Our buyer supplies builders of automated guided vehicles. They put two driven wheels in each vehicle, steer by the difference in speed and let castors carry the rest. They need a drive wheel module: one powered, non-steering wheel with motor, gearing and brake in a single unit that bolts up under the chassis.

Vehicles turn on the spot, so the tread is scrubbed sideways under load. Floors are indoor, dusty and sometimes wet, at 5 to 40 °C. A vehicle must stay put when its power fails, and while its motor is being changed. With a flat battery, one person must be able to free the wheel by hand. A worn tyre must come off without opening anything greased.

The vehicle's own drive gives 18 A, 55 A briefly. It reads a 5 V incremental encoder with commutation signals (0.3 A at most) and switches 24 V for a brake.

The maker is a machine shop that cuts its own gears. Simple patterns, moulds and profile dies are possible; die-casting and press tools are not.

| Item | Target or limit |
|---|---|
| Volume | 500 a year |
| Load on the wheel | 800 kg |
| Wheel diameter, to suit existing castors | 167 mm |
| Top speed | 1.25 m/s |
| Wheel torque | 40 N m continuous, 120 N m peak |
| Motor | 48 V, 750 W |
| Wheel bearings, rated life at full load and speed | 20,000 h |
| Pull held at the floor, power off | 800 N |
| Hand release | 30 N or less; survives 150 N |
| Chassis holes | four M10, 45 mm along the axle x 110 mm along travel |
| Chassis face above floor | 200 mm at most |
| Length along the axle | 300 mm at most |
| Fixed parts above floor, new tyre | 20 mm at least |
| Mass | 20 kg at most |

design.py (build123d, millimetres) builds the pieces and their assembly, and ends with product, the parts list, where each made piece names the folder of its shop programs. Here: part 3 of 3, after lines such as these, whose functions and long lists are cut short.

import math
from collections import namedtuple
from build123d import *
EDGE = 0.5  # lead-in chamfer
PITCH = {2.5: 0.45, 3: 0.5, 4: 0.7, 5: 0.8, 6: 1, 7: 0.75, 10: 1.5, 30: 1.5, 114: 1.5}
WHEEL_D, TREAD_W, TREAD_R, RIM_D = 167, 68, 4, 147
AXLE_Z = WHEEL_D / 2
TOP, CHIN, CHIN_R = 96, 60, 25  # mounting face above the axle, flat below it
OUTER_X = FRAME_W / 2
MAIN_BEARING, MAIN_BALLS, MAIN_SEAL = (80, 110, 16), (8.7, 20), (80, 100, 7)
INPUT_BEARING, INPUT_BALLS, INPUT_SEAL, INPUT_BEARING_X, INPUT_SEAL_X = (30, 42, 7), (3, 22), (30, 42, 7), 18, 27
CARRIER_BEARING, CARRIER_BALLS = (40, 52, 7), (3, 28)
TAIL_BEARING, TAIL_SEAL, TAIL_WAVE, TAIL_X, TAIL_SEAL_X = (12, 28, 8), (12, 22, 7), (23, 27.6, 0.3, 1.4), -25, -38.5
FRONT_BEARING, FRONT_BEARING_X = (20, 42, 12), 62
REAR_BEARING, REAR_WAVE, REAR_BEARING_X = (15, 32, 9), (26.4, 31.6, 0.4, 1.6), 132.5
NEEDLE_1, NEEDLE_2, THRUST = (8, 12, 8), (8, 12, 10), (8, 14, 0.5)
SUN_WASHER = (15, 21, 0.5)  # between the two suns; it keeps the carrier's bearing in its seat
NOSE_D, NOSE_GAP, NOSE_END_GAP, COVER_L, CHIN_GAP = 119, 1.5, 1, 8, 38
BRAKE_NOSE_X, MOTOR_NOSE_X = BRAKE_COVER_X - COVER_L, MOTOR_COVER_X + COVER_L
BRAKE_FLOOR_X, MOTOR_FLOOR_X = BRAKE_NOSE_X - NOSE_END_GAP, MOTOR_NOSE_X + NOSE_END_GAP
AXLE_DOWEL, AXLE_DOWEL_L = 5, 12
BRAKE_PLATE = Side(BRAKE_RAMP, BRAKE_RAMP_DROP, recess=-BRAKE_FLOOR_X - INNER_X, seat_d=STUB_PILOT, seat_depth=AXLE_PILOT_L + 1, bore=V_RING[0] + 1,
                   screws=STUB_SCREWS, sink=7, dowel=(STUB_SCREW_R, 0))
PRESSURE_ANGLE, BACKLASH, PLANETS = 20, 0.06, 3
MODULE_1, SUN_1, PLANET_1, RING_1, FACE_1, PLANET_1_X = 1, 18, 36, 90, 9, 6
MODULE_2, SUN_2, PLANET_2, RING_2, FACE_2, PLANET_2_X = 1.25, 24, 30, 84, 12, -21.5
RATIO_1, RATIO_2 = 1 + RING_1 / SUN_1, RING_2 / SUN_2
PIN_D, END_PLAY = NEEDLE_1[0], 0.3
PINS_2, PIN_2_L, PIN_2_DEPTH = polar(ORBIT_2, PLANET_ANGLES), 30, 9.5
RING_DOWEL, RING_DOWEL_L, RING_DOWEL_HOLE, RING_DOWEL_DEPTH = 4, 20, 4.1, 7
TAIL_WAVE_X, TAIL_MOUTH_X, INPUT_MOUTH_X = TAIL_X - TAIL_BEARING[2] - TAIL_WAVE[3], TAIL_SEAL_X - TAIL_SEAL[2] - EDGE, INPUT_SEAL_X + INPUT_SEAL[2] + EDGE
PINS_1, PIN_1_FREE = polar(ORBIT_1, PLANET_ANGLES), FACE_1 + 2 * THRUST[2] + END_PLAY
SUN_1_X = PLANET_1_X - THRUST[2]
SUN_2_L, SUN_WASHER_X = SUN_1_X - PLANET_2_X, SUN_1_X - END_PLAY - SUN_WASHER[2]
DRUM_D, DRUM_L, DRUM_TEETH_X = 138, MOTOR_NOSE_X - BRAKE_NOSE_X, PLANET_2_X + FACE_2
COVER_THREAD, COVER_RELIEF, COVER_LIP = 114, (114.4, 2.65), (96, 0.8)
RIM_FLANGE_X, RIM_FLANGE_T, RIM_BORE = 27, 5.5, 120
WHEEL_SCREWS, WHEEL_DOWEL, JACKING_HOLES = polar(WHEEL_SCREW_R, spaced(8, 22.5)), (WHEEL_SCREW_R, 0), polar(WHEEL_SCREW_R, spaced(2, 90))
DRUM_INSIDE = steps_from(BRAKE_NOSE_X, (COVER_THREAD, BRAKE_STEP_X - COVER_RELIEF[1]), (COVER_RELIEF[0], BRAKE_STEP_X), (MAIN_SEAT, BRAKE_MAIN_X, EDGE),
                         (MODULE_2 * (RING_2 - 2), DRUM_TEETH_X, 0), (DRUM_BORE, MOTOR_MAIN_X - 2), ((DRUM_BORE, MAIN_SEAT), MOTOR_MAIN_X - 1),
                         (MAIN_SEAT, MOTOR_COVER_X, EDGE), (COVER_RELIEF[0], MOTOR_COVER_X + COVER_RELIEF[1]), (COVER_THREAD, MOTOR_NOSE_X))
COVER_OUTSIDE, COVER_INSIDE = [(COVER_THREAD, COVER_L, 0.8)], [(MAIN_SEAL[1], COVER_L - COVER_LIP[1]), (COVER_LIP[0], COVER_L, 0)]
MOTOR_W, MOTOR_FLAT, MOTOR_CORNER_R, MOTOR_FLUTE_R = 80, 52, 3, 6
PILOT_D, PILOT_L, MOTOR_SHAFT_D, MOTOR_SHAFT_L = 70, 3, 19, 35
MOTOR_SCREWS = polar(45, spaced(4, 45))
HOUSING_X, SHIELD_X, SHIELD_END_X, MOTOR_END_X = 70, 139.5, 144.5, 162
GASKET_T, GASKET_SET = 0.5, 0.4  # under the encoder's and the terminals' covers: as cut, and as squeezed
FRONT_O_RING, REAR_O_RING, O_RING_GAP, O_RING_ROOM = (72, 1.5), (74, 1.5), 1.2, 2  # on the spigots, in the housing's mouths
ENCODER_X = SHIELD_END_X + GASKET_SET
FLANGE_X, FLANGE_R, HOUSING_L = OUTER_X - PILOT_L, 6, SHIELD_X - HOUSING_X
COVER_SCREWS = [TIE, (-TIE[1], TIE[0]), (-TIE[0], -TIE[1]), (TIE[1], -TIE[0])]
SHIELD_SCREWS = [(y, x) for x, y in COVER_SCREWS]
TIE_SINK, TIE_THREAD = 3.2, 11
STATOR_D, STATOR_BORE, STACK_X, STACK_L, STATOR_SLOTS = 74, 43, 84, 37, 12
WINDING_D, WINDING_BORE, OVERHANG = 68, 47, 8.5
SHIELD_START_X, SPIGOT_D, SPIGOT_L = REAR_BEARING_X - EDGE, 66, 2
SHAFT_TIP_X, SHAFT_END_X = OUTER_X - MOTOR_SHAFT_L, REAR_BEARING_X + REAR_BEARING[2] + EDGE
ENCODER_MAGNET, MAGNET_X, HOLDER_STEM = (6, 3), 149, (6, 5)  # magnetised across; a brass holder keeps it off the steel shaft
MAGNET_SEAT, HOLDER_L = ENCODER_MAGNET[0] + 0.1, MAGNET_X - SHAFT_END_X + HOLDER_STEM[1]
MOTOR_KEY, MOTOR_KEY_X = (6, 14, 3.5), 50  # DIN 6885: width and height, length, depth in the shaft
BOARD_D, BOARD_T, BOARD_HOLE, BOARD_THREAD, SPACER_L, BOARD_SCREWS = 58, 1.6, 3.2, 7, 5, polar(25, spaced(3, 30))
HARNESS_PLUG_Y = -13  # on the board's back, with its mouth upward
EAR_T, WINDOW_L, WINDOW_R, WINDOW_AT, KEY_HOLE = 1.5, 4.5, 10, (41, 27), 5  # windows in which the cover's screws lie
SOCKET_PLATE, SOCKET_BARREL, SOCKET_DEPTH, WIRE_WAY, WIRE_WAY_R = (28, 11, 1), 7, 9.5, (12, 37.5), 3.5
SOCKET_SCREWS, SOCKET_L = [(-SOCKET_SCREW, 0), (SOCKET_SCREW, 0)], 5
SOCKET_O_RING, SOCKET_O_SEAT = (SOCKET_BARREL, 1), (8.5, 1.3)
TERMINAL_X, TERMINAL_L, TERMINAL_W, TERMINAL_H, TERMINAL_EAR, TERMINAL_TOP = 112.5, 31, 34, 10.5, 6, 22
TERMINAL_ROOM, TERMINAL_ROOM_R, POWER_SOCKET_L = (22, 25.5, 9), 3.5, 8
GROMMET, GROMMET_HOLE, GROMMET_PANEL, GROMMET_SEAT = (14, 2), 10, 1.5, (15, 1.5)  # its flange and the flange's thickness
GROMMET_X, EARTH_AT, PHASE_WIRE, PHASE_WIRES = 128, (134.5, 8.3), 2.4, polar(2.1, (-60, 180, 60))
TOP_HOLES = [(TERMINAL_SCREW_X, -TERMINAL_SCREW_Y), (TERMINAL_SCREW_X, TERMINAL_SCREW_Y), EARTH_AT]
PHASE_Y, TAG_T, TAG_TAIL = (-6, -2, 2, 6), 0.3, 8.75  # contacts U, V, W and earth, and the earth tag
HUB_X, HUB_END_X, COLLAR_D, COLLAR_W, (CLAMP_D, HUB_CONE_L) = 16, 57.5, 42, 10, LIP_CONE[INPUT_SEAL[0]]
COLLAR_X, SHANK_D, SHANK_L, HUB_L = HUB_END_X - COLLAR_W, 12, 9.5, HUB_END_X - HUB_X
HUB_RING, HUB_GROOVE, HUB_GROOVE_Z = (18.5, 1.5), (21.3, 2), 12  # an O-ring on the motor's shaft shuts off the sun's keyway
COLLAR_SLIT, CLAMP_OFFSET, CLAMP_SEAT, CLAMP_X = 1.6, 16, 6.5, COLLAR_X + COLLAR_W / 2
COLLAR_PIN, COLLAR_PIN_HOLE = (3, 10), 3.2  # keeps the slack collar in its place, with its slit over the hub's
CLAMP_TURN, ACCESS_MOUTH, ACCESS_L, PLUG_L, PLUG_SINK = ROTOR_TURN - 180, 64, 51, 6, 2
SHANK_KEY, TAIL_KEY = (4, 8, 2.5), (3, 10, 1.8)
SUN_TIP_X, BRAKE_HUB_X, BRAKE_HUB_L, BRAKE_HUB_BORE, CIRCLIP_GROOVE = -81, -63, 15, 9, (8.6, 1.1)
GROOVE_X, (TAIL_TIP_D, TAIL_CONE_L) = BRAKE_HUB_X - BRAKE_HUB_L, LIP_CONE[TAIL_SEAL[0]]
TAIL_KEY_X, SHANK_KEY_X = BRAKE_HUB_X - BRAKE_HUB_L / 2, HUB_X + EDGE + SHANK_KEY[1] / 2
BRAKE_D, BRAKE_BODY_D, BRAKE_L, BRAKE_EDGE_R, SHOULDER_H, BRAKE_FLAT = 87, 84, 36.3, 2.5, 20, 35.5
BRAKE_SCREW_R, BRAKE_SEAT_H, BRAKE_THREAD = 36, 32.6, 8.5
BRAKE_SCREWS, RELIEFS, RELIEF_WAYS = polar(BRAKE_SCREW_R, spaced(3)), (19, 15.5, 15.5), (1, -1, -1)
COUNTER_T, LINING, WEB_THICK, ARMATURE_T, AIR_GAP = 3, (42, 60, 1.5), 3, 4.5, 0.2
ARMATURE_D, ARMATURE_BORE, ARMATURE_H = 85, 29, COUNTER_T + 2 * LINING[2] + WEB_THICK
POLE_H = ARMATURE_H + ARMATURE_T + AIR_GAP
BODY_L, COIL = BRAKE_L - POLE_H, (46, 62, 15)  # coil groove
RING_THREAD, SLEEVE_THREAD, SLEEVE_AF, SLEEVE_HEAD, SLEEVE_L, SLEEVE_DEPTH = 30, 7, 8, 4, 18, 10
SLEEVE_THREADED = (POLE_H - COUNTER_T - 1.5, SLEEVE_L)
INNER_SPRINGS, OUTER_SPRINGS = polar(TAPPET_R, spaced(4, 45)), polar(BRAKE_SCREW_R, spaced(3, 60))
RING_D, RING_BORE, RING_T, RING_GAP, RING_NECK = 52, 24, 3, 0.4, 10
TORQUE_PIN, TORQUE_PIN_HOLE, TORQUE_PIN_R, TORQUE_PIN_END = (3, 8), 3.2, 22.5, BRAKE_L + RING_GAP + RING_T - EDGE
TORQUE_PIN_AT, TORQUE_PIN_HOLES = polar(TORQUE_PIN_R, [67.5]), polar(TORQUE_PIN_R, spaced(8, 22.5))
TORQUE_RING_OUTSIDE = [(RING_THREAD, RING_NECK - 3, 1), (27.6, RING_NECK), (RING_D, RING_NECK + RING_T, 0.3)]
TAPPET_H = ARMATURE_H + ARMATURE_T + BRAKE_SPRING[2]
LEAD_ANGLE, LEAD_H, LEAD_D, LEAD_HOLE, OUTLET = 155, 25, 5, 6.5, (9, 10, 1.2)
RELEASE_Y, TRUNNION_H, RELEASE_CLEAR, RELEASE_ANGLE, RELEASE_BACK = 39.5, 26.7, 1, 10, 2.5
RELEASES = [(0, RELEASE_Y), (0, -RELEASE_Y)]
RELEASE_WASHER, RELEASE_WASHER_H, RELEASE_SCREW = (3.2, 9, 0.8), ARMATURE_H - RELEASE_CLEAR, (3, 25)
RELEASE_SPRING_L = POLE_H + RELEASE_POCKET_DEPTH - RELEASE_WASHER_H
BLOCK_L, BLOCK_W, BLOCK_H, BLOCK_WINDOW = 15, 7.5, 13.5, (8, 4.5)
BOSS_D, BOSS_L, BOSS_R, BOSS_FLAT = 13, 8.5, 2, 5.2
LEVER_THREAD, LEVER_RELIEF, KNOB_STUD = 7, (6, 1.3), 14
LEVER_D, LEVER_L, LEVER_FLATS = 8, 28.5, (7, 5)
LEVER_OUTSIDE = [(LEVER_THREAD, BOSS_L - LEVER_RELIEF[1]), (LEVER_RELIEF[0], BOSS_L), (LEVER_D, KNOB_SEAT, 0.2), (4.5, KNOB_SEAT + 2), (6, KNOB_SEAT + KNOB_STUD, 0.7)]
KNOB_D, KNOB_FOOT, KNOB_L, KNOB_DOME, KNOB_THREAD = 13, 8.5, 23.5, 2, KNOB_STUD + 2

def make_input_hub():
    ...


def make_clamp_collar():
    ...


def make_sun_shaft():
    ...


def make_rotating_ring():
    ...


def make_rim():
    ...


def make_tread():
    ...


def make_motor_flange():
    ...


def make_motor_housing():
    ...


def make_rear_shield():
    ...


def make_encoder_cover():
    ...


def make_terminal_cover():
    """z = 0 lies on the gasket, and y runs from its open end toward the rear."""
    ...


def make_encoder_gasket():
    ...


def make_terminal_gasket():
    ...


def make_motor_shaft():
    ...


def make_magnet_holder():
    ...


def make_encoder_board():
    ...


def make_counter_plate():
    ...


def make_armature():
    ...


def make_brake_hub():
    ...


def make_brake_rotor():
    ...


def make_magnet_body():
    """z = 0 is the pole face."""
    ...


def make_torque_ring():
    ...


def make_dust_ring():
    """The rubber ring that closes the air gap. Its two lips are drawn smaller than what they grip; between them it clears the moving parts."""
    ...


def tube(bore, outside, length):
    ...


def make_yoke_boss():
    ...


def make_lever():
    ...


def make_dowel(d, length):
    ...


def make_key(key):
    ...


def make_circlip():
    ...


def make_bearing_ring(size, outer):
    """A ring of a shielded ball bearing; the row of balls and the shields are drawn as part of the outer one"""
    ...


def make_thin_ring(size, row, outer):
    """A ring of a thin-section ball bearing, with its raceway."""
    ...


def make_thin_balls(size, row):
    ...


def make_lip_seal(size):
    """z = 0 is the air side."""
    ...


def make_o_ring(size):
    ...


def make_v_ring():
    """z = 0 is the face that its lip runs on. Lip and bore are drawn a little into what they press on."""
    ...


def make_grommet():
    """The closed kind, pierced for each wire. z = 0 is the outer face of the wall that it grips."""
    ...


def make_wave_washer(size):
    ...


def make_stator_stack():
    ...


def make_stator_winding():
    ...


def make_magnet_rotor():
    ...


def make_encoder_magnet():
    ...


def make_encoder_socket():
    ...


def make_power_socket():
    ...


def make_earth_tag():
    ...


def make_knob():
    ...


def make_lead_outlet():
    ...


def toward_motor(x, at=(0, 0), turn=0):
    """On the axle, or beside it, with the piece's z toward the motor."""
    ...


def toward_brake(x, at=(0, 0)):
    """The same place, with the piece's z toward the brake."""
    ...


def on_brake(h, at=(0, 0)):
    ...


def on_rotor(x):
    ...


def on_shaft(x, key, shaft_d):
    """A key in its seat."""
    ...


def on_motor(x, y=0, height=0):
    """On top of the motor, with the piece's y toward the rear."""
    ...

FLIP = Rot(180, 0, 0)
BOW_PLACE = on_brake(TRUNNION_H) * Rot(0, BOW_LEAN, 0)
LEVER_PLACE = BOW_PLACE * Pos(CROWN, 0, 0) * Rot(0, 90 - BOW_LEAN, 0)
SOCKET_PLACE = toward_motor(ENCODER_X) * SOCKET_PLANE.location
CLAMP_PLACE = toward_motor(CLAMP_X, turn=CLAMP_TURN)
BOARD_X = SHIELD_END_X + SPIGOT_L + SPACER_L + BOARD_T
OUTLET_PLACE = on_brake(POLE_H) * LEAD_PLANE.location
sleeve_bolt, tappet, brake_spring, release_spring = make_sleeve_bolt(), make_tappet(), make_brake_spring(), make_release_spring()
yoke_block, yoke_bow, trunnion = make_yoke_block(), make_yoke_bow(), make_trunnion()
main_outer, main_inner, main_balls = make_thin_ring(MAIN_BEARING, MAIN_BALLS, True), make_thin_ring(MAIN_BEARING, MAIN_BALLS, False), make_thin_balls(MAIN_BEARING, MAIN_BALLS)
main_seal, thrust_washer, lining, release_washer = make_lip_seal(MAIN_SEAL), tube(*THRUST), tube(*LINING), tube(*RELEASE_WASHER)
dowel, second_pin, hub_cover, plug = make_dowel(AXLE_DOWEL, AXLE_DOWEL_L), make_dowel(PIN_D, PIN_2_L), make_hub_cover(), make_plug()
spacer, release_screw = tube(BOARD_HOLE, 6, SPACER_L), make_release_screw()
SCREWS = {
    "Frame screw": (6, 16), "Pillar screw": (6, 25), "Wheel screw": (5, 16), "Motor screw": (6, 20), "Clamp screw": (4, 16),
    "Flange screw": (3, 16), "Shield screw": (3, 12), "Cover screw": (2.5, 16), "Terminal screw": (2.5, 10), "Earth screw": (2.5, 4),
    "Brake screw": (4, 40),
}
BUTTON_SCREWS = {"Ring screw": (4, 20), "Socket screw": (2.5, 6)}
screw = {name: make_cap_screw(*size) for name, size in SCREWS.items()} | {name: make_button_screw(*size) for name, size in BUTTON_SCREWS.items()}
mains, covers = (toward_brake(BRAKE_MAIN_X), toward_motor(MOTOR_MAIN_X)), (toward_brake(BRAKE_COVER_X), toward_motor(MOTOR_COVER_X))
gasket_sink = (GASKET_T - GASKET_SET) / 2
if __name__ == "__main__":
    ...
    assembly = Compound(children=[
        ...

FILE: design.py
        *[toward_motor(x, at) * thrust_washer for x in (SUN_1_X, SUN_1_X + PIN_1_FREE - THRUST[2]) for at in PINS_1],  # Thrust washer
        on_rotor(SUN_TIP_X) * make_sun_shaft(),  # Sun shaft-1
        toward_motor(SUN_WASHER_X) * tube(*SUN_WASHER),  # Sun washer-1
        on_shaft(SHANK_KEY_X, SHANK_KEY, SHANK_D) * make_key(SHANK_KEY),  # Sun key-1
        on_rotor(HUB_X) * make_input_hub(),  # Input hub-1
        toward_motor(HUB_X + HUB_GROOVE_Z + HUB_GROOVE[1] / 2) * make_o_ring(HUB_RING),  # Hub O-ring-1
        CLAMP_PLACE * Pos(0, 0, -COLLAR_W / 2) * make_clamp_collar(),  # Clamp collar-1
        CLAMP_PLACE * Pos(CLAMP_OFFSET, -CLAMP_SEAT) * Rot(90, 0, 0) * screw["Clamp screw"],  # Clamp screw-1
        CLAMP_PLACE * Pos(0, -COLLAR_D / 2) * Rot(-90, 0, 0) * make_dowel(*COLLAR_PIN),  # Collar pin-1
        toward_motor(INPUT_BEARING_X) * make_thin_ring(INPUT_BEARING, INPUT_BALLS, True),  # Input bearing outer ring-1
        toward_motor(INPUT_BEARING_X) * make_thin_ring(INPUT_BEARING, INPUT_BALLS, False),  # Input bearing inner ring-1
        toward_motor(INPUT_BEARING_X) * make_thin_balls(INPUT_BEARING, INPUT_BALLS),  # Input bearing balls-1
        toward_brake(INPUT_SEAL_X + INPUT_SEAL[2]) * make_lip_seal(INPUT_SEAL),  # Input seal-1
        toward_brake(TAIL_X) * make_bearing_ring(TAIL_BEARING, True),  # Tail bearing outer ring-1
        toward_brake(TAIL_X) * make_bearing_ring(TAIL_BEARING, False),  # Tail bearing inner ring-1
        toward_motor(TAIL_WAVE_X) * make_wave_washer(TAIL_WAVE),  # Tail wave washer-1
        toward_motor(TAIL_SEAL_X - TAIL_SEAL[2]) * make_lip_seal(TAIL_SEAL),  # Tail seal-1
        toward_motor(BRAKE_FLOOR_X - BRAKE_PLATE.seat_depth) * make_v_ring(),  # V-ring-1
        toward_motor(-TREAD_W / 2) * make_rim(),  # Rim-1
        toward_motor(-TREAD_W / 2) * make_tread(),  # Tread-1
        toward_motor(BRAKE_NOSE_X) * make_rotating_ring(),  # Rotating ring-1
        *[place * hub_cover for place in covers],  # Hub cover
        *[toward_motor(RIM_FLANGE_X + RIM_FLANGE_T, at) * screw["Wheel screw"] for at in WHEEL_SCREWS],  # Wheel screw
        *[place * main_outer for place in mains],  # Main bearing outer ring
        *[place * main_inner for place in mains],  # Main bearing inner ring
        *[place * main_balls for place in mains],  # Main bearing balls
        *[place * Pos(0, 0, COVER_INSIDE[0][1]) * FLIP * main_seal for place in covers],  # Main seal
        toward_motor(FLANGE_X) * make_motor_flange(),  # Motor flange-1
        toward_motor(HOUSING_X) * make_motor_housing(),  # Motor housing-1
        toward_motor(SHIELD_START_X) * make_rear_shield(),  # Rear shield-1
        toward_motor(HOUSING_X + O_RING_ROOM / 2) * make_o_ring(FRONT_O_RING),  # Front O-ring-1
        toward_motor(SHIELD_X - O_RING_ROOM / 2) * make_o_ring(REAR_O_RING),  # Rear O-ring-1
        toward_motor(SHIELD_END_X - gasket_sink) * make_encoder_gasket(),  # Encoder gasket-1
        toward_motor(ENCODER_X) * make_encoder_cover(),  # Encoder cover-1
        on_rotor(SHAFT_TIP_X) * make_motor_shaft(),  # Motor shaft-1
        on_shaft(MOTOR_KEY_X, MOTOR_KEY, MOTOR_SHAFT_D) * make_key(MOTOR_KEY),  # Motor key-1
        toward_motor(STACK_X) * make_stator_stack(),  # Stator stack-1
        toward_motor(STACK_X) * make_stator_winding(),  # Stator winding-1
        toward_motor(STACK_X) * make_magnet_rotor(),  # Magnet rotor-1
        toward_motor(FRONT_BEARING_X) * make_bearing_ring(FRONT_BEARING, True),  # Front bearing outer ring-1
        toward_motor(FRONT_BEARING_X) * make_bearing_ring(FRONT_BEARING, False),  # Front bearing inner ring-1
        toward_motor(REAR_BEARING_X) * make_bearing_ring(REAR_BEARING, True),  # Rear bearing outer ring-1
        toward_motor(REAR_BEARING_X) * make_bearing_ring(REAR_BEARING, False),  # Rear bearing inner ring-1
        toward_motor(REAR_BEARING_X + REAR_BEARING[2]) * make_wave_washer(REAR_WAVE),  # Rear wave washer-1
        toward_motor(MAGNET_X - HOLDER_L) * make_magnet_holder(),  # Magnet holder-1
        toward_brake(MAGNET_X) * make_encoder_magnet(),  # Encoder magnet-1
        toward_brake(BOARD_X) * make_encoder_board(),  # Encoder board-1
        *[toward_motor(SHIELD_END_X + SPIGOT_L, at) * spacer for at in BOARD_SCREWS],  # Board spacer

        *[toward_motor(HOUSING_X, at) * screw["Motor screw"] for at in MOTOR_SCREWS],  # Motor screw
        *[toward_brake(OUTER_X + TIE_SINK, at) * screw["Flange screw"] for at in SHIELD_SCREWS],  # Flange screw
        *[toward_motor(SHIELD_END_X - TIE_SINK, at) * screw["Shield screw"] for at in SHIELD_SCREWS],  # Shield screw
        *[toward_motor(BOARD_X, at) * screw["Shield screw"] for at in BOARD_SCREWS],  # Shield screw
        *[toward_motor(ENCODER_X + EAR_T, at) * screw["Cover screw"] for at in COVER_SCREWS],  # Cover screw
        SOCKET_PLACE * make_encoder_socket(),  # Encoder socket-1
        SOCKET_PLACE * Pos(0, 0, -SOCKET_O_SEAT[1] / 2) * make_o_ring(SOCKET_O_RING),  # Socket O-ring-1
        *[SOCKET_PLACE * Pos(*at, SOCKET_PLATE[2]) * screw["Socket screw"] for at in SOCKET_SCREWS],  # Socket screw
        on_motor(TERMINAL_X + TERMINAL_L / 2, 0, -gasket_sink) * make_terminal_gasket(),  # Terminal gasket-1
        on_motor(TERMINAL_X, 0, GASKET_SET) * make_terminal_cover(),  # Terminal cover-1
        on_motor(TERMINAL_X, 0, GASKET_SET) * make_power_socket(),  # Power socket-1
        *[on_motor(*at, GASKET_SET + TERMINAL_EAR) * screw["Terminal screw"] for at in TOP_HOLES[:2]],  # Terminal screw
        on_motor(GROMMET_X, 0, -GROMMET_SEAT[1]) * make_grommet(),  # Grommet-1
        on_motor(*EARTH_AT) * Rot(0, 0, -90) * make_earth_tag(),  # Earth tag-1
        on_motor(*EARTH_AT, TAG_T) * screw["Earth screw"],  # Earth screw-1
        on_brake(0) * make_counter_plate(),  # Counter plate-1
        on_shaft(TAIL_KEY_X, TAIL_KEY, BRAKE_HUB_BORE) * make_key(TAIL_KEY),  # Brake key-1
        on_rotor(GROOVE_X) * make_brake_hub(),  # Brake hub-1
        on_rotor(GROOVE_X) * FLIP * Rot(0, 0, 90) * make_circlip(),  # Circlip-1
        on_rotor(-OUTER_X - COUNTER_T - LINING[2]) * FLIP * make_brake_rotor(),  # Brake rotor-1
        *[on_brake(h) * lining for h in (COUNTER_T, ARMATURE_H - LINING[2])],  # Lining
        on_brake(ARMATURE_H) * make_armature(),  # Armature-1
        on_brake(POLE_H) * make_magnet_body(),  # Magnet body-1
        on_brake(POLE_H + EDGE) * tube(COIL[0] + 0.2, COIL[1] - 0.2, COIL[2] - EDGE),  # Coil-1
        *[on_brake(COUNTER_T, at) * Rot(0, 0, 30) * sleeve_bolt for at in BRAKE_SCREWS],  # Sleeve bolt
        *[on_brake(ARMATURE_H + ARMATURE_T, at) * brake_spring for at in INNER_SPRINGS + OUTER_SPRINGS],  # Brake spring
        *[on_brake(TAPPET_H, at) * tappet for at in INNER_SPRINGS],  # Tappet
        on_brake(BRAKE_L + RING_GAP - RING_NECK) * make_torque_ring(),  # Torque ring-1
        on_brake(TORQUE_PIN_END - TORQUE_PIN[1], *TORQUE_PIN_AT) * make_dowel(*TORQUE_PIN),  # Torque pin-1
        *[on_brake(BRAKE_SEAT_H, at) * screw["Brake screw"] for at in BRAKE_SCREWS],  # Brake screw
        on_brake(0) * make_dust_ring(),  # Dust ring-1
        OUTLET_PLACE * make_lead_outlet(),  # Lead outlet-1
        *[on_brake(TRUNNION_H, at) * Rot(90, 0, 0) * yoke_block for at in RELEASES],  # Yoke block
        *[BOW_PLACE * Rot(a, 0, 0) * yoke_bow for a in (0, 180)],  # Yoke bow
        LEVER_PLACE * Pos(0, 0, -BOSS_L / 2) * make_yoke_boss(),  # Yoke boss-1
        LEVER_PLACE * Pos(0, 0, -BOSS_L / 2) * make_lever(),  # Lever-1
        LEVER_PLACE * Pos(0, 0, BOSS_L / 2 + LEVER_L) * make_knob(),  # Knob-1
        *[on_brake(TRUNNION_H) * Plane((0, s * (RELEASE_Y - BLOCK_W / 2), 0), (0, 0, 1), (0, s, 0)).location * trunnion for s in (1, -1)],  # Trunnion
        *[on_brake(RELEASE_WASHER_H, at) * FLIP * release_washer for at in RELEASES],  # Release washer
        *[on_brake(RELEASE_WASHER_H - RELEASE_WASHER[2], at) * FLIP * release_screw for at in RELEASES],  # Release screw
        *[on_brake(RELEASE_WASHER_H, at) * release_spring for at in RELEASES],  # Release spring
    ])

    def copies(name, *numbers):
        return [f"{name}-{n}" for n in numbers or (1,)]

    def first(name, count):
        return copies(name, *range(1, count + 1))

    def one(*names):
        return [f"{name}-1" for name in names]

    def made(name, material, finish, **more):
        return {name: {"folder": name.lower().replace(" ", "_"), "material": material, "finish": finish, **more}}

    def thread(male, d, low, high, at=(0, 0)):
        return {"male": male, "d": d, "pitch": PITCH[d], "from": [*at, low], "to": [*at, high]}

    def bought(name, sold_as, material, finish, grams, **more):
        return {name: {"bought": sold_as, "material": material, "finish": finish, "grams": grams, **more}}

    def thin_bearing(name, size, kilonewtons, grams, kind="thin section bearing"):
        sold_as = "{} {} x {} x {}, radial, {} kN".format(kind, *size, kilonewtons)
        return (bought(f"{name} outer ring", sold_as, "bearing steel", "ground steel", grams[0]) | bought(f"{name} inner ring", sold_as, "bearing steel", "ground steel", grams[1])
                | bought(f"{name} balls", sold_as, "steel balls in a brass cage", "brass", grams[2]))

    def needle_bearing(name, size, grams):
        sold_as = "drawn cup needle bearing HK{0:02}{2:02}, {0} x {1} x {2}".format(*size)
        return (bought(f"{name} needle cup", sold_as, "case-hardened sheet steel", "bright steel", grams[0])
                | bought(f"{name} needles", sold_as, "bearing steel 100Cr6 needles in a steel cage", "bright steel", grams[1]))

    def lip_seal(name, size, grams):
        return bought(name, "rotary shaft seal {} x {} x {}, type A, nbr".format(*size), "rubber", "black rubber", grams)

    def hard_pin(name, d, length, grams):
        return bought(name, f"hardened dowel pin {d} m6 x {length}, steel, ISO 8734", "hardened steel, 60 HRC", "ground steel", grams)

    def parallel_key(name, key, grams):
        return bought(name, f"parallel key DIN6885 A {key[0]} x {key[0]} x {key[1]}, steel C45", "steel C45", "bright steel", grams)

    def point(place, *at):
        return [round(v, 3) for v in (place * Pos(*at)).position]

    def way(place, *along):
        return [round(v, 5) for v in (place * Pos(*along)).position - place.position]

    def put(names, direction, travel):
        return {"put": names, "from": direction, "travel": travel}

    def group(name, *steps):
        return {"group": name, "steps": list(steps)}

    def rings(name, number=1, balls=True):
        return [f"{name} bearing {part}-{number}" for part in ("outer ring", "inner ring", "balls")[:2 + balls]]

    def on_axle(name, on, at=(0, 0)):
        return {"name": name, "type": "hinge", "on": on, "moves": name, "at": point(toward_motor(0), *at, 0), "axis": MOTOR_SIDE}

    def lead(d, finish, *through):
        return {"d": d, "finish": finish, "through": [["frame", *p] for p in through]}

    MOTOR_SIDE, BRAKE_SIDE, ABOVE, BELOW = [1, 0, 0], [-1, 0, 0], [0, 0, 1], [0, 0, -1]
    ALONG_LEVER, ACROSS_YOKE, OFF_SOCKET, OFF_OUTLET = way(LEVER_PLACE, 0, 0, 1), way(on_brake(0), 0, 1, 0), way(SOCKET_PLACE, 0, 0, 1), way(OUTLET_PLACE, 0, 0, 1)
    OFF_KEYS, OFF_CLAMP = way(on_rotor(0), 1, 0, 0), way(CLAMP_PLACE, 0, -1, 0)
    BACK_ACROSS, MOTOR_TOP = [-v for v in ACROSS_YOKE], AXLE_Z + MOTOR_W / 2
    FRAME_PAINT, MOTOR_PAINT, BRAKE_PAINT = "#58595b paint", "#4e4f51 paint", "#38393b paint"
    ALLOY, CASE, FREE, PLATE, LIGHT = "alloy steel 42CrMo4", "case-hardening steel 16MnCr5", "free-cutting steel 11SMnPb30", "structural steel S355", "aluminium 6061-T6"
    SERVO = "frameless servo motor 74 x 37, 48 V, 750 W, 18 A, 2.4 N m at 3000 rpm, 7.2 N m peak"
    O_RINGS = {"Hub O-ring": HUB_RING, "Front O-ring": FRONT_O_RING, "Rear O-ring": REAR_O_RING, "Socket O-ring": SOCKET_O_RING}
    DRUM_THREADS = [thread(False, COVER_THREAD, 0, DRUM_INSIDE[0][1]), thread(False, COVER_THREAD, DRUM_INSIDE[-2][1], DRUM_L)]
    HARNESS_X = BOARD_X + 3.2
    EACH, LEAD_X, LEAD_END = range(1, PLANETS + 1), -OUTER_X - LEAD_H, (-92.8, 44)
    LEAD_WAY, CONTACTS = [0, -0.8, 0.6], [[TERMINAL_X + POWER_SOCKET_L, y, MOTOR_TOP + GASKET_SET + TERMINAL_ROOM[2] / 2] for y in PHASE_Y]

    product = {
        "name": "AGV drive wheel module",
        "yearly": 500,
        "pieces": {
            **made("Brake plate", PLATE, FRAME_PAINT), **made("Motor plate", PLATE, FRAME_PAINT), **made("Rail", PLATE, FRAME_PAINT),
            **made("Axle stub", ALLOY, "steel"), **made("Axle web", ALLOY, "steel"), **made("Fixed ring", ALLOY, "steel"), **made("Motor adapter", ALLOY, "steel"),
            **made("Bearing shim", "steel DC01", "steel"),
            **made("Input hub", ALLOY, "steel"), **made("Clamp collar", ALLOY, "blackened steel"), **made("Sun shaft", CASE, "steel"),
            **made("First planet", CASE, "steel"), **made("Planet pin", "bearing steel 100Cr6", "ground steel"), **made("Carrier", ALLOY, "steel"),
            **made("Second sun", CASE, "steel"), **made("Second planet", CASE, "steel"),
            **made("Rotating ring", ALLOY, FRAME_PAINT, inside="steel", threads=DRUM_THREADS),
            **made("Rim", "ductile iron", FRAME_PAINT), **made("Hub cover", "steel C45", "blackened steel", threads=[thread(True, COVER_THREAD, 0, COVER_L)]),
            **made("Tread", "rubber", "#f58a38 plastic"),  # cast, cross-linked polyurethane of 92 Shore A, which the shop works as a rubber
            **made("Encoder gasket", "silicone", "black rubber"), **made("Terminal gasket", "silicone", "black rubber"),
            **made("Motor flange", LIGHT, MOTOR_PAINT), **made("Motor housing", "aluminium 6063-T6", MOTOR_PAINT), **made("Rear shield", LIGHT, MOTOR_PAINT),
            **made("Encoder cover", LIGHT, MOTOR_PAINT), **made("Terminal cover", LIGHT, "aluminium"), **made("Motor shaft", ALLOY, "steel"),
            **made("Magnet holder", "brass C360", "brass"), **made("Encoder board", "FR4", "green"),
            **made("Counter plate", "steel C45", "ground steel"), **made("Armature", "mild steel S235", "ground steel"), **made("Brake hub", "steel C45", "steel"),
            **made("Brake rotor", "aluminium 7075-T6", "aluminium"), **made("Sleeve bolt", FREE, "zinc steel", threads=[thread(True, SLEEVE_THREAD, *SLEEVE_THREADED)]),
            **made("Magnet body", "mild steel S235", BRAKE_PAINT, threads=[thread(False, RING_THREAD, 0, BODY_L), *[thread(False, SLEEVE_THREAD, 0, SLEEVE_DEPTH, at) for at in BRAKE_SCREWS]]),
            **made("Tappet", FREE, "zinc steel"), **made("Torque ring", FREE, "zinc steel", threads=[thread(True, RING_THREAD, 0, TORQUE_RING_OUTSIDE[0][1])]), **made("Brake spring", "spring steel", "steel"),
            **made("Dust ring", "rubber NBR", "#38393b rubber"), **made("Yoke block", PLATE, "zinc steel"),
            **made("Yoke bow", PLATE, "zinc steel"),  # bright-drawn rod, S355J2C+C: it yields at 520 MPa, and at 355 beside its welds
            **made("Yoke boss", PLATE, "zinc steel", threads=[thread(False, LEVER_THREAD, 0, BOSS_L)]), **made("Trunnion", FREE, "zinc steel"),
            **made("Lever", ALLOY, "zinc steel", threads=[thread(True, LEVER_THREAD, 0, LEVER_OUTSIDE[0][1]), thread(True, 6, LEVER_OUTSIDE[-2][1], LEVER_OUTSIDE[-1][1])]),
            **made("Release spring", "spring steel", "steel"),
            **{name: {"bought": f"ISO4762 M{d}x{length}", "finish": "zinc steel"} for name, (d, length) in SCREWS.items()},
            **{name: {"bought": f"ISO7380 M{d}x{length}"} for name, (d, length) in BUTTON_SCREWS.items()},
            **{name: {"bought": f"ISO4026 M6x{PLUG_L}"} for name in ("Access plug", "Grease plug")}, "Release screw": {"bought": "ISO4017 M{}x{}".format(*RELEASE_SCREW)},
            **{name: {"bought": "ORING {}x{}".format(*size)} for name, size in O_RINGS.items()}, "Encoder magnet": {"bought": "MAGNET {}x{}".format(*ENCODER_MAGNET)},
            **{f"{name} bearing {ring} ring": {"bought": f"BEARING {number}"} for name, number in (("Tail", 6001), ("Front", 6004), ("Rear", 6002)) for ring in ("outer", "inner")},
            **thin_bearing("Main bearing", MAIN_BEARING, 25, (172, 136, 72), "deep groove ball bearing 61916,"), **thin_bearing("Carrier bearing", CARRIER_BEARING, 3.4, (15.1, 13.3, 3.5)),
            **thin_bearing("Input bearing", INPUT_BEARING, 2.9, (12, 10.2, 2.8)), **needle_bearing("First", NEEDLE_1, (1.49, 1.22)), **needle_bearing("Second", NEEDLE_2, (1.65, 1.35)),
            **lip_seal("Main seal", MAIN_SEAL, 42), **lip_seal("Input seal", INPUT_SEAL, 10), **lip_seal("Tail seal", TAIL_SEAL, 4.1),
            **hard_pin("Dowel", AXLE_DOWEL, AXLE_DOWEL_L, 1.8), **hard_pin("Ring dowel", RING_DOWEL, RING_DOWEL_L, 2), **hard_pin("Collar pin", *COLLAR_PIN, 0.55), **hard_pin("Torque pin", *TORQUE_PIN, 0.43),
            **bought("Second pin", f"hardened and ground bearing pin {PIN_D} h5 x {PIN_2_L}, Ra 0.2", "bearing steel 100Cr6, 60 HRC", "ground steel", 11.8),
            **parallel_key("Motor key", MOTOR_KEY, 3.6), **parallel_key("Sun key", SHANK_KEY, 0.9), **parallel_key("Brake key", TAIL_KEY, 0.66),
            **bought("Thrust washer", "shim ring 8 x 14 x 0.5, steel, DIN 988", "steel strip, cold rolled", "steel", 0.41),
            **bought("Sun washer", "shim ring 15 x 21 x 0.5, steel, DIN 988", "steel strip, cold rolled", "steel", 0.67),
            **bought("Release washer", "large or penny washer ISO7093 M3, 9 x 0.8, zinc steel", "zinc steel", "zinc steel", 0.35),
            **bought("V-ring", "V-ring seal VA-12, nitrile", "rubber NBR", "black rubber", 0.5),
            **bought("Grommet", "closed silicone grommet for a 10 mm hole, 1.5 mm panel, 180 C", "silicone", "black rubber", 0.7),
            **bought("Circlip", "shaft circlip DIN 471 9 x 1, groove 8.6 x 1.1", "spring steel", "blackened spring steel", 0.3),
            **bought("Tail wave washer", "wave spring washer for bearing 6001, 27.6 x 23 x 0.3, 40 N", "spring steel", "bright steel", 0.43, flexible=True),
            **bought("Rear wave washer", "wave spring washer for bearing 6201, 31.6 x 26.4 x 0.4, 50 N", "spring steel", "bright steel", 0.74, flexible=True),
            **bought("Board spacer", "aluminium round spacer M3 x 5, plain, outside 6", "aluminium", "plain aluminium", 0.27),
            **bought("Earth tag", "solder tag M2.5, straight", "brass, tinned", "tinned", 0.08),
            **bought("Stator stack", SERVO, "laminated silicon steel", "steel", 520), **bought("Stator winding", SERVO, "copper, impregnated", "copper", 360),
            **bought("Magnet rotor", SERVO, "steel ring with neodymium magnets", "nickel", 275),
            **bought("Power socket", "keyed power socket, 4 poles, 30 A, 60 A peak", "PA6-GF30 V0 with brass contacts", "black plastic", 5),
            **bought("Encoder socket", "keyed miniature flange socket, 15 ways, sealed, with 65 mm PTFE leads and a Pico-Clasp plug", "zinc with gilt contacts", "bright nickel", 3, inside="black plastic"),
            **bought("Coil", "potted brake coil 24 V 20 W, 62 x 46 x 14.5", "copper in resin", "copper", 115),
            **bought("Lining", "friction lining ring 60 x 42 x 1.5", "resin-bonded friction material", "#4a4038 plastic", 4),
            **bought("Lead outlet", "cable bush with strain relief for a 5 mm lead, set in the coil's potting resin", "PA6", "white plastic", 0.2),
            **bought("Knob", "tapered knob 13 x 23.5, M6, black", "bakelite", "#2c2c2e plastic", 2.5,
                     threads=[thread(False, 6, 0, KNOB_THREAD)]),
        },
        "bodies": {
            "frame": one("Brake plate", "Motor plate"),
            "wheel": one("Rim", "Tread", "Rotating ring") + first("Hub cover", 2) + first("Wheel screw", 8) + copies("Dowel", 3) + first("Main seal", 2)
            + first("Main bearing outer ring", 2) + first("Main bearing balls", 2),
            "carrier": one("Carrier", "Second sun", "Sun washer", "Carrier bearing inner ring") + first("Planet pin", PLANETS) + copies("Thrust washer", *range(7, 13)),
            # The lined brake rotor also floats along its hub's spline, within the air gap
            "rotor": one("Motor shaft", "Magnet rotor", "Motor key", "Magnet holder", "Encoder magnet", "Front bearing inner ring", "Rear bearing inner ring", "Input hub", "Hub O-ring",
                         "Clamp collar", "Clamp screw", "Collar pin", "Input bearing inner ring", "Sun shaft", "Sun key", "Tail bearing inner ring", "V-ring", "Brake key",
                         "Brake hub", "Circlip", "Brake rotor") + first("Lining", 2),
            **{f"{stage.lower()} planet {n}": [f"{stage} {part}-{n}" for part in ("planet", "needle cup", "needles")] for stage in ("First", "Second") for n in EACH},
            "armature": one("Armature"),
            "release screws": first("Trunnion", 2) + first("Release screw", 2) + first("Release washer", 2),
            "lever": one("Yoke boss", "Lever", "Knob") + first("Yoke block", 2) + first("Yoke bow", 2),
        },
        "joins": [
            ["Tread-1", "Rim-1", "overmould"],
            ["Stator stack-1", "Motor housing-1", "press"],  # shrunk in, with the housing at 150 C
            ["Front bearing outer ring-1", "Motor flange-1", "press"],  # dropped into the warmed flange
            ["Dust ring-1", "Magnet body-1", "press"], ["V-ring-1", "Sun shaft-1", "press"],  # stretched on
            ["Grommet-1", "Motor housing-1", "snap"],
            *[[*one(a, b), "press"] for a, b in (
                ("Magnet rotor", "Motor shaft"), ("Front bearing inner ring", "Motor shaft"), ("Rear bearing inner ring", "Motor shaft"), ("Sun shaft", "Input hub"),
                ("Input bearing inner ring", "Input hub"), ("Input seal", "Motor adapter"), ("Tail seal", "Axle stub"), ("Second sun", "Carrier"), ("Carrier bearing inner ring", "Carrier"),
                ("Tail bearing inner ring", "Sun shaft"), ("Ring dowel", "Axle web"), ("Collar pin", "Clamp collar"), ("Torque pin", "Magnet body"))],
            *[[f"Main bearing outer ring-{n}", "Rotating ring-1", "press"] for n in (1, 2)], *[[f"Main seal-{n}", f"Hub cover-{n}", "press"] for n in (1, 2)],
            # Drawn cups have no shoulder: a stepped mandrel sets their depth.
            *[[f"{stage} needle cup-{n}", f"{stage} planet-{n}", "press"] for stage in ("First", "Second") for n in EACH],
            *[[f"{pin}-{n}", seat, "press"] for pin, seat in (("Planet pin", "Carrier-1"), ("Second pin", "Axle stub-1")) for n in EACH],
            *[[f"Dowel-{n}", seat, "press"] for n, seat in enumerate(one("Axle stub", "Motor adapter", "Rotating ring"), 1)],
            ["Clamp collar-1", "Input hub-1", "clamp"], ["Input hub-1", "Motor shaft-1", "clamp"], ["Circlip-1", "Sun shaft-1", "snap"],
            *[[*pair, "glue"] for pair in (one("Encoder magnet", "Magnet holder"), one("Magnet holder", "Motor shaft"), one("Lining", "Brake rotor"), ("Lining-2", "Brake rotor-1"))],
            *[[*one(part, "Magnet body"), "glue"] for part in ("Coil", "Lead outlet")],  # potted in resin
            ["Power socket-1", "Terminal cover-1", "glue"],  # bedded in sealant, which fills the gap round it
            *[[f"Hub cover-{n}", "Rotating ring-1", "glue"] for n in (1, 2)],  # anaerobic sealant locks and seals thread and seat
            # Every screw, the plugs, the lever and its knob are set in thread-locker. The release screws, which clamp nothing, are held by it alone.
            *[[f"Release screw-{n}", f"Trunnion-{n}", "glue"] for n in (1, 2)],
            *[[f"Yoke bow-{n}", other, "weld"] for n in (1, 2) for other in ("Yoke boss-1", f"Yoke block-{n}")],  # TIG, all round the rod
        ],
        "joints": [
            on_axle("wheel", "frame"), on_axle("carrier", "frame"), on_axle("rotor", "frame"),
            *[on_axle(f"second planet {n}", "frame", at) for n, at in zip(EACH, PINS_2)],
            *[on_axle(f"first planet {n}", "carrier", at) for n, at in zip(EACH, PINS_1)],
            {"name": "armature", "type": "slide", "on": "frame", "moves": "armature", "at": point(on_brake(ARMATURE_H), 0, 0, 0), "axis": BRAKE_SIDE, "range": [0, AIR_GAP]},
            {"name": "draw", "type": "slide", "on": "frame", "moves": "release screws", "at": point(on_brake(TRUNNION_H), 0, 0, 0), "axis": BRAKE_SIDE, "range": [0, RELEASE_CLEAR + AIR_GAP]},
            {"name": "hand release", "type": "hinge", "on": "release screws", "moves": "lever", "at": point(on_brake(TRUNNION_H), 0, 0, 0), "axis": BACK_ACROSS, "range": [-RELEASE_BACK, RELEASE_ANGLE]},
        ],
        "stops": [
            {"joint": "armature", "at": AIR_GAP, "between": one("Armature", "Magnet body")},
            {"joint": "hand release", "at": -RELEASE_BACK, "between": one("Yoke bow", "Magnet body")},
        ],
        "couples": [
            *[{"follows": f"second planet {n}", "drive": "wheel", "ratio": RING_2 / PLANET_2, "between": [f"Second planet-{n}", "Rotating ring-1"]} for n in EACH],
            *[{"follows": "carrier", "drive": f"second planet {n}", "ratio": -PLANET_2 / SUN_2, "between": ["Second sun-1", f"Second planet-{n}"]} for n in EACH],
            *[{"follows": f"first planet {n}", "drive": "carrier", "ratio": -RING_1 / PLANET_1, "between": [f"First planet-{n}", "Fixed ring-1"], "planet": True} for n in EACH],
            *[{"follows": "rotor", "drive": "carrier", "ratio": RATIO_1, "between": ["Sun shaft-1", f"First planet-{n}"], "planet": True} for n in EACH],
        ],
        "followers": [
            {"joint": "draw", "between": one("Yoke block", "Magnet body"), "toward": -1},
            {"joint": "armature", "between": one("Armature", "Release washer"), "toward": -1},
        ],
        "springs": [
            *[{"copy": f"Brake spring-{n}", "from": ["armature", point(on_brake(ARMATURE_H + ARMATURE_T), *at, 0)], "to": ["frame", point(on_brake(TAPPET_H), *at, 0)]}
              for n, at in enumerate(INNER_SPRINGS + OUTER_SPRINGS, 1)],
            *[{"copy": f"Release spring-{n}", "from": ["release screws", point(on_brake(RELEASE_WASHER_H), *at, 0)], "to": ["frame", point(on_brake(RELEASE_WASHER_H), *at, RELEASE_SPRING_L)]}
              for n, at in enumerate(RELEASES, 1)],
        ],
        "drives": [{"joint": "wheel", "by": one("Stator stack", "Magnet rotor"), "rated": 40, "peak": 120, "speed": round(3000 * 6 / (RATIO_1 * RATIO_2)), "brake": True}],
        "tools": [{"on": "Rail-1", "at": [0, 0, AXLE_Z + TOP], "payload_kg": 800}],
        # The servo drive, fuses and stop circuit belong to the vehicle; its emergency stop cuts the drive and the coil, so that the brake drops.
        # 48 V, 18 A, 55 A peak, from the vehicle's drive: power socket -> U red, V black, W green, AWG 14 in PTFE -> grommet -> winding; earth -> tag on the housing.
        # 5 V, 0.19 A of the 0.3 A that the drive's encoder input gives: encoder socket -> 15-way harness -> encoder board, which returns A, B, Z, U, V and W as pairs.
        # 24 V, 0.83 A, from the drive's brake output, switched on the DC side with a suppressor: two-core lead -> coil.
        "cables": [
            *[lead(PHASE_WIRE, f"{colour} plastic", ([GROMMET_X + dx, dy, AXLE_Z + WINDING_D / 2 - 1.5], ABOVE), ([GROMMET_X + dx, dy, MOTOR_TOP - GROMMET_SEAT[1]], ABOVE), (contact, BRAKE_SIDE))
              for (dx, dy), contact, colour in zip(PHASE_WIRES, CONTACTS, ("red", "black", "green"))],
            lead(PHASE_WIRE, "#b8c832 plastic", ([EARTH_AT[0] - TAG_TAIL, EARTH_AT[1], MOTOR_TOP + TAG_T], [-0.5, -0.2, 0.84]), (CONTACTS[3], BRAKE_SIDE)),
            # The harness lies in a loop behind the board, so that it can be plugged in with the cover off.
            lead(2.5, "grey plastic", (point(SOCKET_PLACE, 0, 0, -SOCKET_L), way(SOCKET_PLACE, 0, 0, -1)),
                 *[([HARNESS_X, y, AXLE_Z + z], BELOW) for y, z in ((0, 30), (13, 11), (0, HARNESS_PLUG_Y + 4))]),
            lead(LEAD_D, "black rubber", (point(OUTLET_PLACE, 0, 0, (COIL[1] - BRAKE_BODY_D) / 2), OFF_OUTLET), (point(OUTLET_PLACE, 0, 0, 3), OFF_OUTLET),
                 ([LEAD_X, -55, 30], [0, -1, 0]), ([LEAD_X, *LEAD_END], LEAD_WAY)),
            *[lead(1.6, finish, ([LEAD_X + s, *LEAD_END], LEAD_WAY), ([LEAD_X + s, LEAD_END[0] + 9 * LEAD_WAY[1], LEAD_END[1] + 9 * LEAD_WAY[2]], LEAD_WAY))
              for s, finish in ((-1, "red plastic"), (1, "orange plastic"))],
        ],
        "order": [
            {"put": one("Rotating ring")}, put(rings("Main"), BRAKE_SIDE, 30), put(copies("Dowel", 3), MOTOR_SIDE, 30),
            # Needles and open bearings are filled with grease as they go in.
            *[group(f"{stage.lower()} planet {n}", {"put": [f"{stage} planet-{n}"]}, put([f"{stage} needle cup-{n}", f"{stage} needles-{n}"], MOTOR_SIDE, 15)) for stage in ("Second", "First") for n in EACH],
            # Each first planet and its washers are threaded on their pin, which is then pressed home on its shoulder.
            *[group(f"planet pin {n}", {"put": copies("Planet pin", n)}, put(copies("Thrust washer", 9 + n), BRAKE_SIDE, 20), put([f"@first planet {n}"], BRAKE_SIDE, 20),
                    put(copies("Thrust washer", 6 + n), BRAKE_SIDE, 10)) for n in EACH],
            group("first stage", {"put": one("Carrier")}, put(one("Second sun"), BRAKE_SIDE, 20), put(rings("Carrier"), BRAKE_SIDE, 25), put(one("Sun washer"), MOTOR_SIDE, 10),
                  *[put([f"@planet pin {n}"], MOTOR_SIDE, 20) for n in EACH]),
            group("input", {"put": one("Sun shaft")}, put(one("Sun key"), OFF_KEYS, 10), put(one("Input hub"), MOTOR_SIDE, 15), put(rings("Input"), MOTOR_SIDE, 45),
                  put(one("Hub O-ring"), MOTOR_SIDE, 35)),
            group("gears", {"put": one("Axle stub")}, put(one("Tail wave washer"), MOTOR_SIDE, 20), put(rings("Tail", balls=False), MOTOR_SIDE, 20),
                  put(first("Second pin", PLANETS), MOTOR_SIDE, 30), put(one("Dowel"), BRAKE_SIDE, 15), put(first("Thrust washer", 3), MOTOR_SIDE, 30),
                  *[put([f"@second planet {n}"], MOTOR_SIDE, 30) for n in EACH], put(copies("Thrust washer", 4, 5, 6), MOTOR_SIDE, 15),
                  put(one("Axle web"), MOTOR_SIDE, 30), put(first("Pillar screw", 6), MOTOR_SIDE, 40), put(one("Ring dowel"), MOTOR_SIDE, 15),
                  put(["@first stage"], MOTOR_SIDE, 45), put(one("Fixed ring"), MOTOR_SIDE, 20),
                  # A sleeve through the seal's bore backs the tail bearing's inner ring while the shaft is pressed in.
                  put(["@input"], MOTOR_SIDE, 105),
                  # The first stage is packed with 25 g of grease before the adapter shuts it.
                  put(one("Motor adapter"), MOTOR_SIDE, 50), put(first("Ring screw", 9), MOTOR_SIDE, 65), put(copies("Dowel", 2) + one("Grease plug"), MOTOR_SIDE, 20),
                  # Every lip seal goes on after its shaft, in sight and over a cone.
                  put(one("Input seal"), MOTOR_SIDE, 35), put(one("Tail seal"), BRAKE_SIDE, 45), put(one("V-ring"), BRAKE_SIDE, 40)),
            # The second stage and the hub's teeth are packed with 30 g of grease.
            put(["@gears"], MOTOR_SIDE, 130), put(one("Bearing shim"), MOTOR_SIDE, 45), put(rings("Main", 2), MOTOR_SIDE, 45),
            *[group(f"cover {n}", {"put": copies("Hub cover", n)}, put(copies("Main seal", n), inward, 15)) for n, inward in ((1, MOTOR_SIDE), (2, BRAKE_SIDE))],
            put(["@cover 1"], BRAKE_SIDE, 45), put(["@cover 2"], MOTOR_SIDE, 25),
            group("tyre", {"put": one("Rim")}, {"put": one("Tread"), "in_place": "poured"}), put(["@tyre"], MOTOR_SIDE, 95), put(first("Wheel screw", 8), MOTOR_SIDE, 45),
            # The clamp screw stays slack until the motor is bolted on, and is then tightened through the access hole
            group("collar", {"put": one("Clamp collar")}, put(one("Clamp screw"), OFF_CLAMP, 30)), put(["@collar"], MOTOR_SIDE, 20), put(one("Collar pin"), OFF_CLAMP, 15),
            put(one("Motor plate"), MOTOR_SIDE, 30), put(copies("Frame screw", *range(7, 13)), MOTOR_SIDE, 35),
            put(one("Brake plate"), BRAKE_SIDE, 50), put(first("Frame screw", 6), BRAKE_SIDE, 35),
            put(first("Rail", 2), ABOVE, 30), put(copies("Frame screw", *range(13, 17)), ABOVE, 30),
            group("motor rotor", {"put": one("Motor shaft")}, put(one("Magnet rotor"), MOTOR_SIDE, 70), put(rings("Front", balls=False), BRAKE_SIDE, 55),
                  put(rings("Rear", balls=False), MOTOR_SIDE, 25), put(one("Magnet holder"), MOTOR_SIDE, 10), put(one("Encoder magnet"), MOTOR_SIDE, 10)),
            group("encoder cover", {"put": one("Encoder cover")}, put(one("Socket O-ring"), OFF_SOCKET, 10), put(one("Encoder socket"), OFF_SOCKET, 15),
                  put(first("Socket screw", 2), OFF_SOCKET, 15)),
            group("terminals", {"put": one("Terminal cover")}, put(one("Power socket"), BELOW, 15)),
            group("motor", {"put": one("Motor housing")}, put(one("Stator stack", "Stator winding"), MOTOR_SIDE, 70), put(one("Grommet"), ABOVE, 10),
                  put(one("Front O-ring"), BRAKE_SIDE, 10), put(one("Motor flange"), BRAKE_SIDE, 15), put(first("Flange screw", 4), BRAKE_SIDE, 30),
                  put(["@motor rotor"], MOTOR_SIDE, 120), put(one("Rear wave washer", "Rear O-ring"), MOTOR_SIDE, 15), put(one("Rear shield"), MOTOR_SIDE, 25),
                  put(first("Shield screw", 4), MOTOR_SIDE, 25), put(one("Encoder gasket"), MOTOR_SIDE, 10), put(first("Board spacer", 3), MOTOR_SIDE, 10),
                  put(one("Encoder board"), MOTOR_SIDE, 10), put(copies("Shield screw", 5, 6, 7), MOTOR_SIDE, 20),
                  # With the rotor held by a current in the winding, a rig writes the commutation zero through the pads on the board's back.
                  put(["@encoder cover"], MOTOR_SIDE, 25), put(first("Cover screw", 4), MOTOR_SIDE, 40),
                  put(one("Terminal gasket"), ABOVE, 10), put(one("Earth tag"), ABOVE, 10), put(one("Earth screw"), ABOVE, 15),
                  put(["@terminals"], ABOVE, 20), put(first("Terminal screw", 2), ABOVE, 20), put(one("Motor key"), OFF_KEYS, 10)),
            put(["@motor"], MOTOR_SIDE, 45), put(first("Motor screw", 4), MOTOR_SIDE, 120), put(one("Access plug"), OFF_CLAMP, 15),
            put(one("Brake key"), OFF_KEYS, 10), put(one("Brake hub"), BRAKE_SIDE, 25), put(one("Circlip"), BRAKE_SIDE, 10), put(one("Counter plate"), BRAKE_SIDE, 25),
            group("brake rotor", {"put": one("Brake rotor")}, put(one("Lining"), MOTOR_SIDE, 10), put(copies("Lining", 2), BRAKE_SIDE, 15)),
            put(["@brake rotor"], BRAKE_SIDE, 25), put(one("Dust ring"), BRAKE_SIDE, 25),
            group("yoke", {"put": one("Yoke boss")}, put(one("Yoke bow"), ACROSS_YOKE, 10), put(copies("Yoke bow", 2), BACK_ACROSS, 10), put(first("Yoke block", 2), way(on_brake(0), -1, 0, 0), 10),
                  put(one("Trunnion"), ACROSS_YOKE, 15), put(copies("Trunnion", 2), BACK_ACROSS, 15), put(one("Lever"), ALONG_LEVER, 15), put(one("Knob"), ALONG_LEVER, 15)),
            group("magnet", {"put": one("Magnet body")}, put(one("Coil"), MOTOR_SIDE, 20), put(one("Lead outlet"), OFF_OUTLET, 12), put(one("Torque ring"), BRAKE_SIDE, 15), put(one("Torque pin"), BRAKE_SIDE, 15),
                  put(first("Tappet", 4), MOTOR_SIDE, 30), put(first("Brake spring", 7), MOTOR_SIDE, 20), put(one("Armature"), MOTOR_SIDE, 10), put(first("Sleeve bolt", 3), MOTOR_SIDE, 20),
                  put(["@yoke"], BRAKE_SIDE, 25), put(first("Release spring", 2), MOTOR_SIDE, 15), put(first("Release washer", 2), MOTOR_SIDE, 10), put(first("Release screw", 2), MOTOR_SIDE, 35)),
            put(["@magnet"], BRAKE_SIDE, 30), put(first("Brake screw", 3), BRAKE_SIDE, 50),
        ],
        "show": [
            {"move": {"hand release": RELEASE_ANGLE}, "seconds": 0.8}, {"move": {"wheel": 540}, "seconds": 2.6}, {"move": {"wheel": 180}, "seconds": 1.8},
            {"move": {"hand release": 0}, "seconds": 0.8},
        ],
        "stands": False, "mounted": first("Rail", 2), "part_of": "automated guided vehicle",
        "carries": [{"on": one("Tread"), "newtons": 7850, "way": ABOVE}],
        "spec": {
            "grams": 17500,
            "volts": 48, "watts": 750,
            "mates": [["Rail-1", "M10"], ["Rail-2", "M10"]],
            "loads": [{"joint": "wheel", "newton_metres": 120}, {"joint": "hand release", "newtons": 150}],
            "work": [{"drive": "hand release", "by": "hand", "out": "armature", "travel": AIR_GAP, "newtons": 290}],
        },
    }
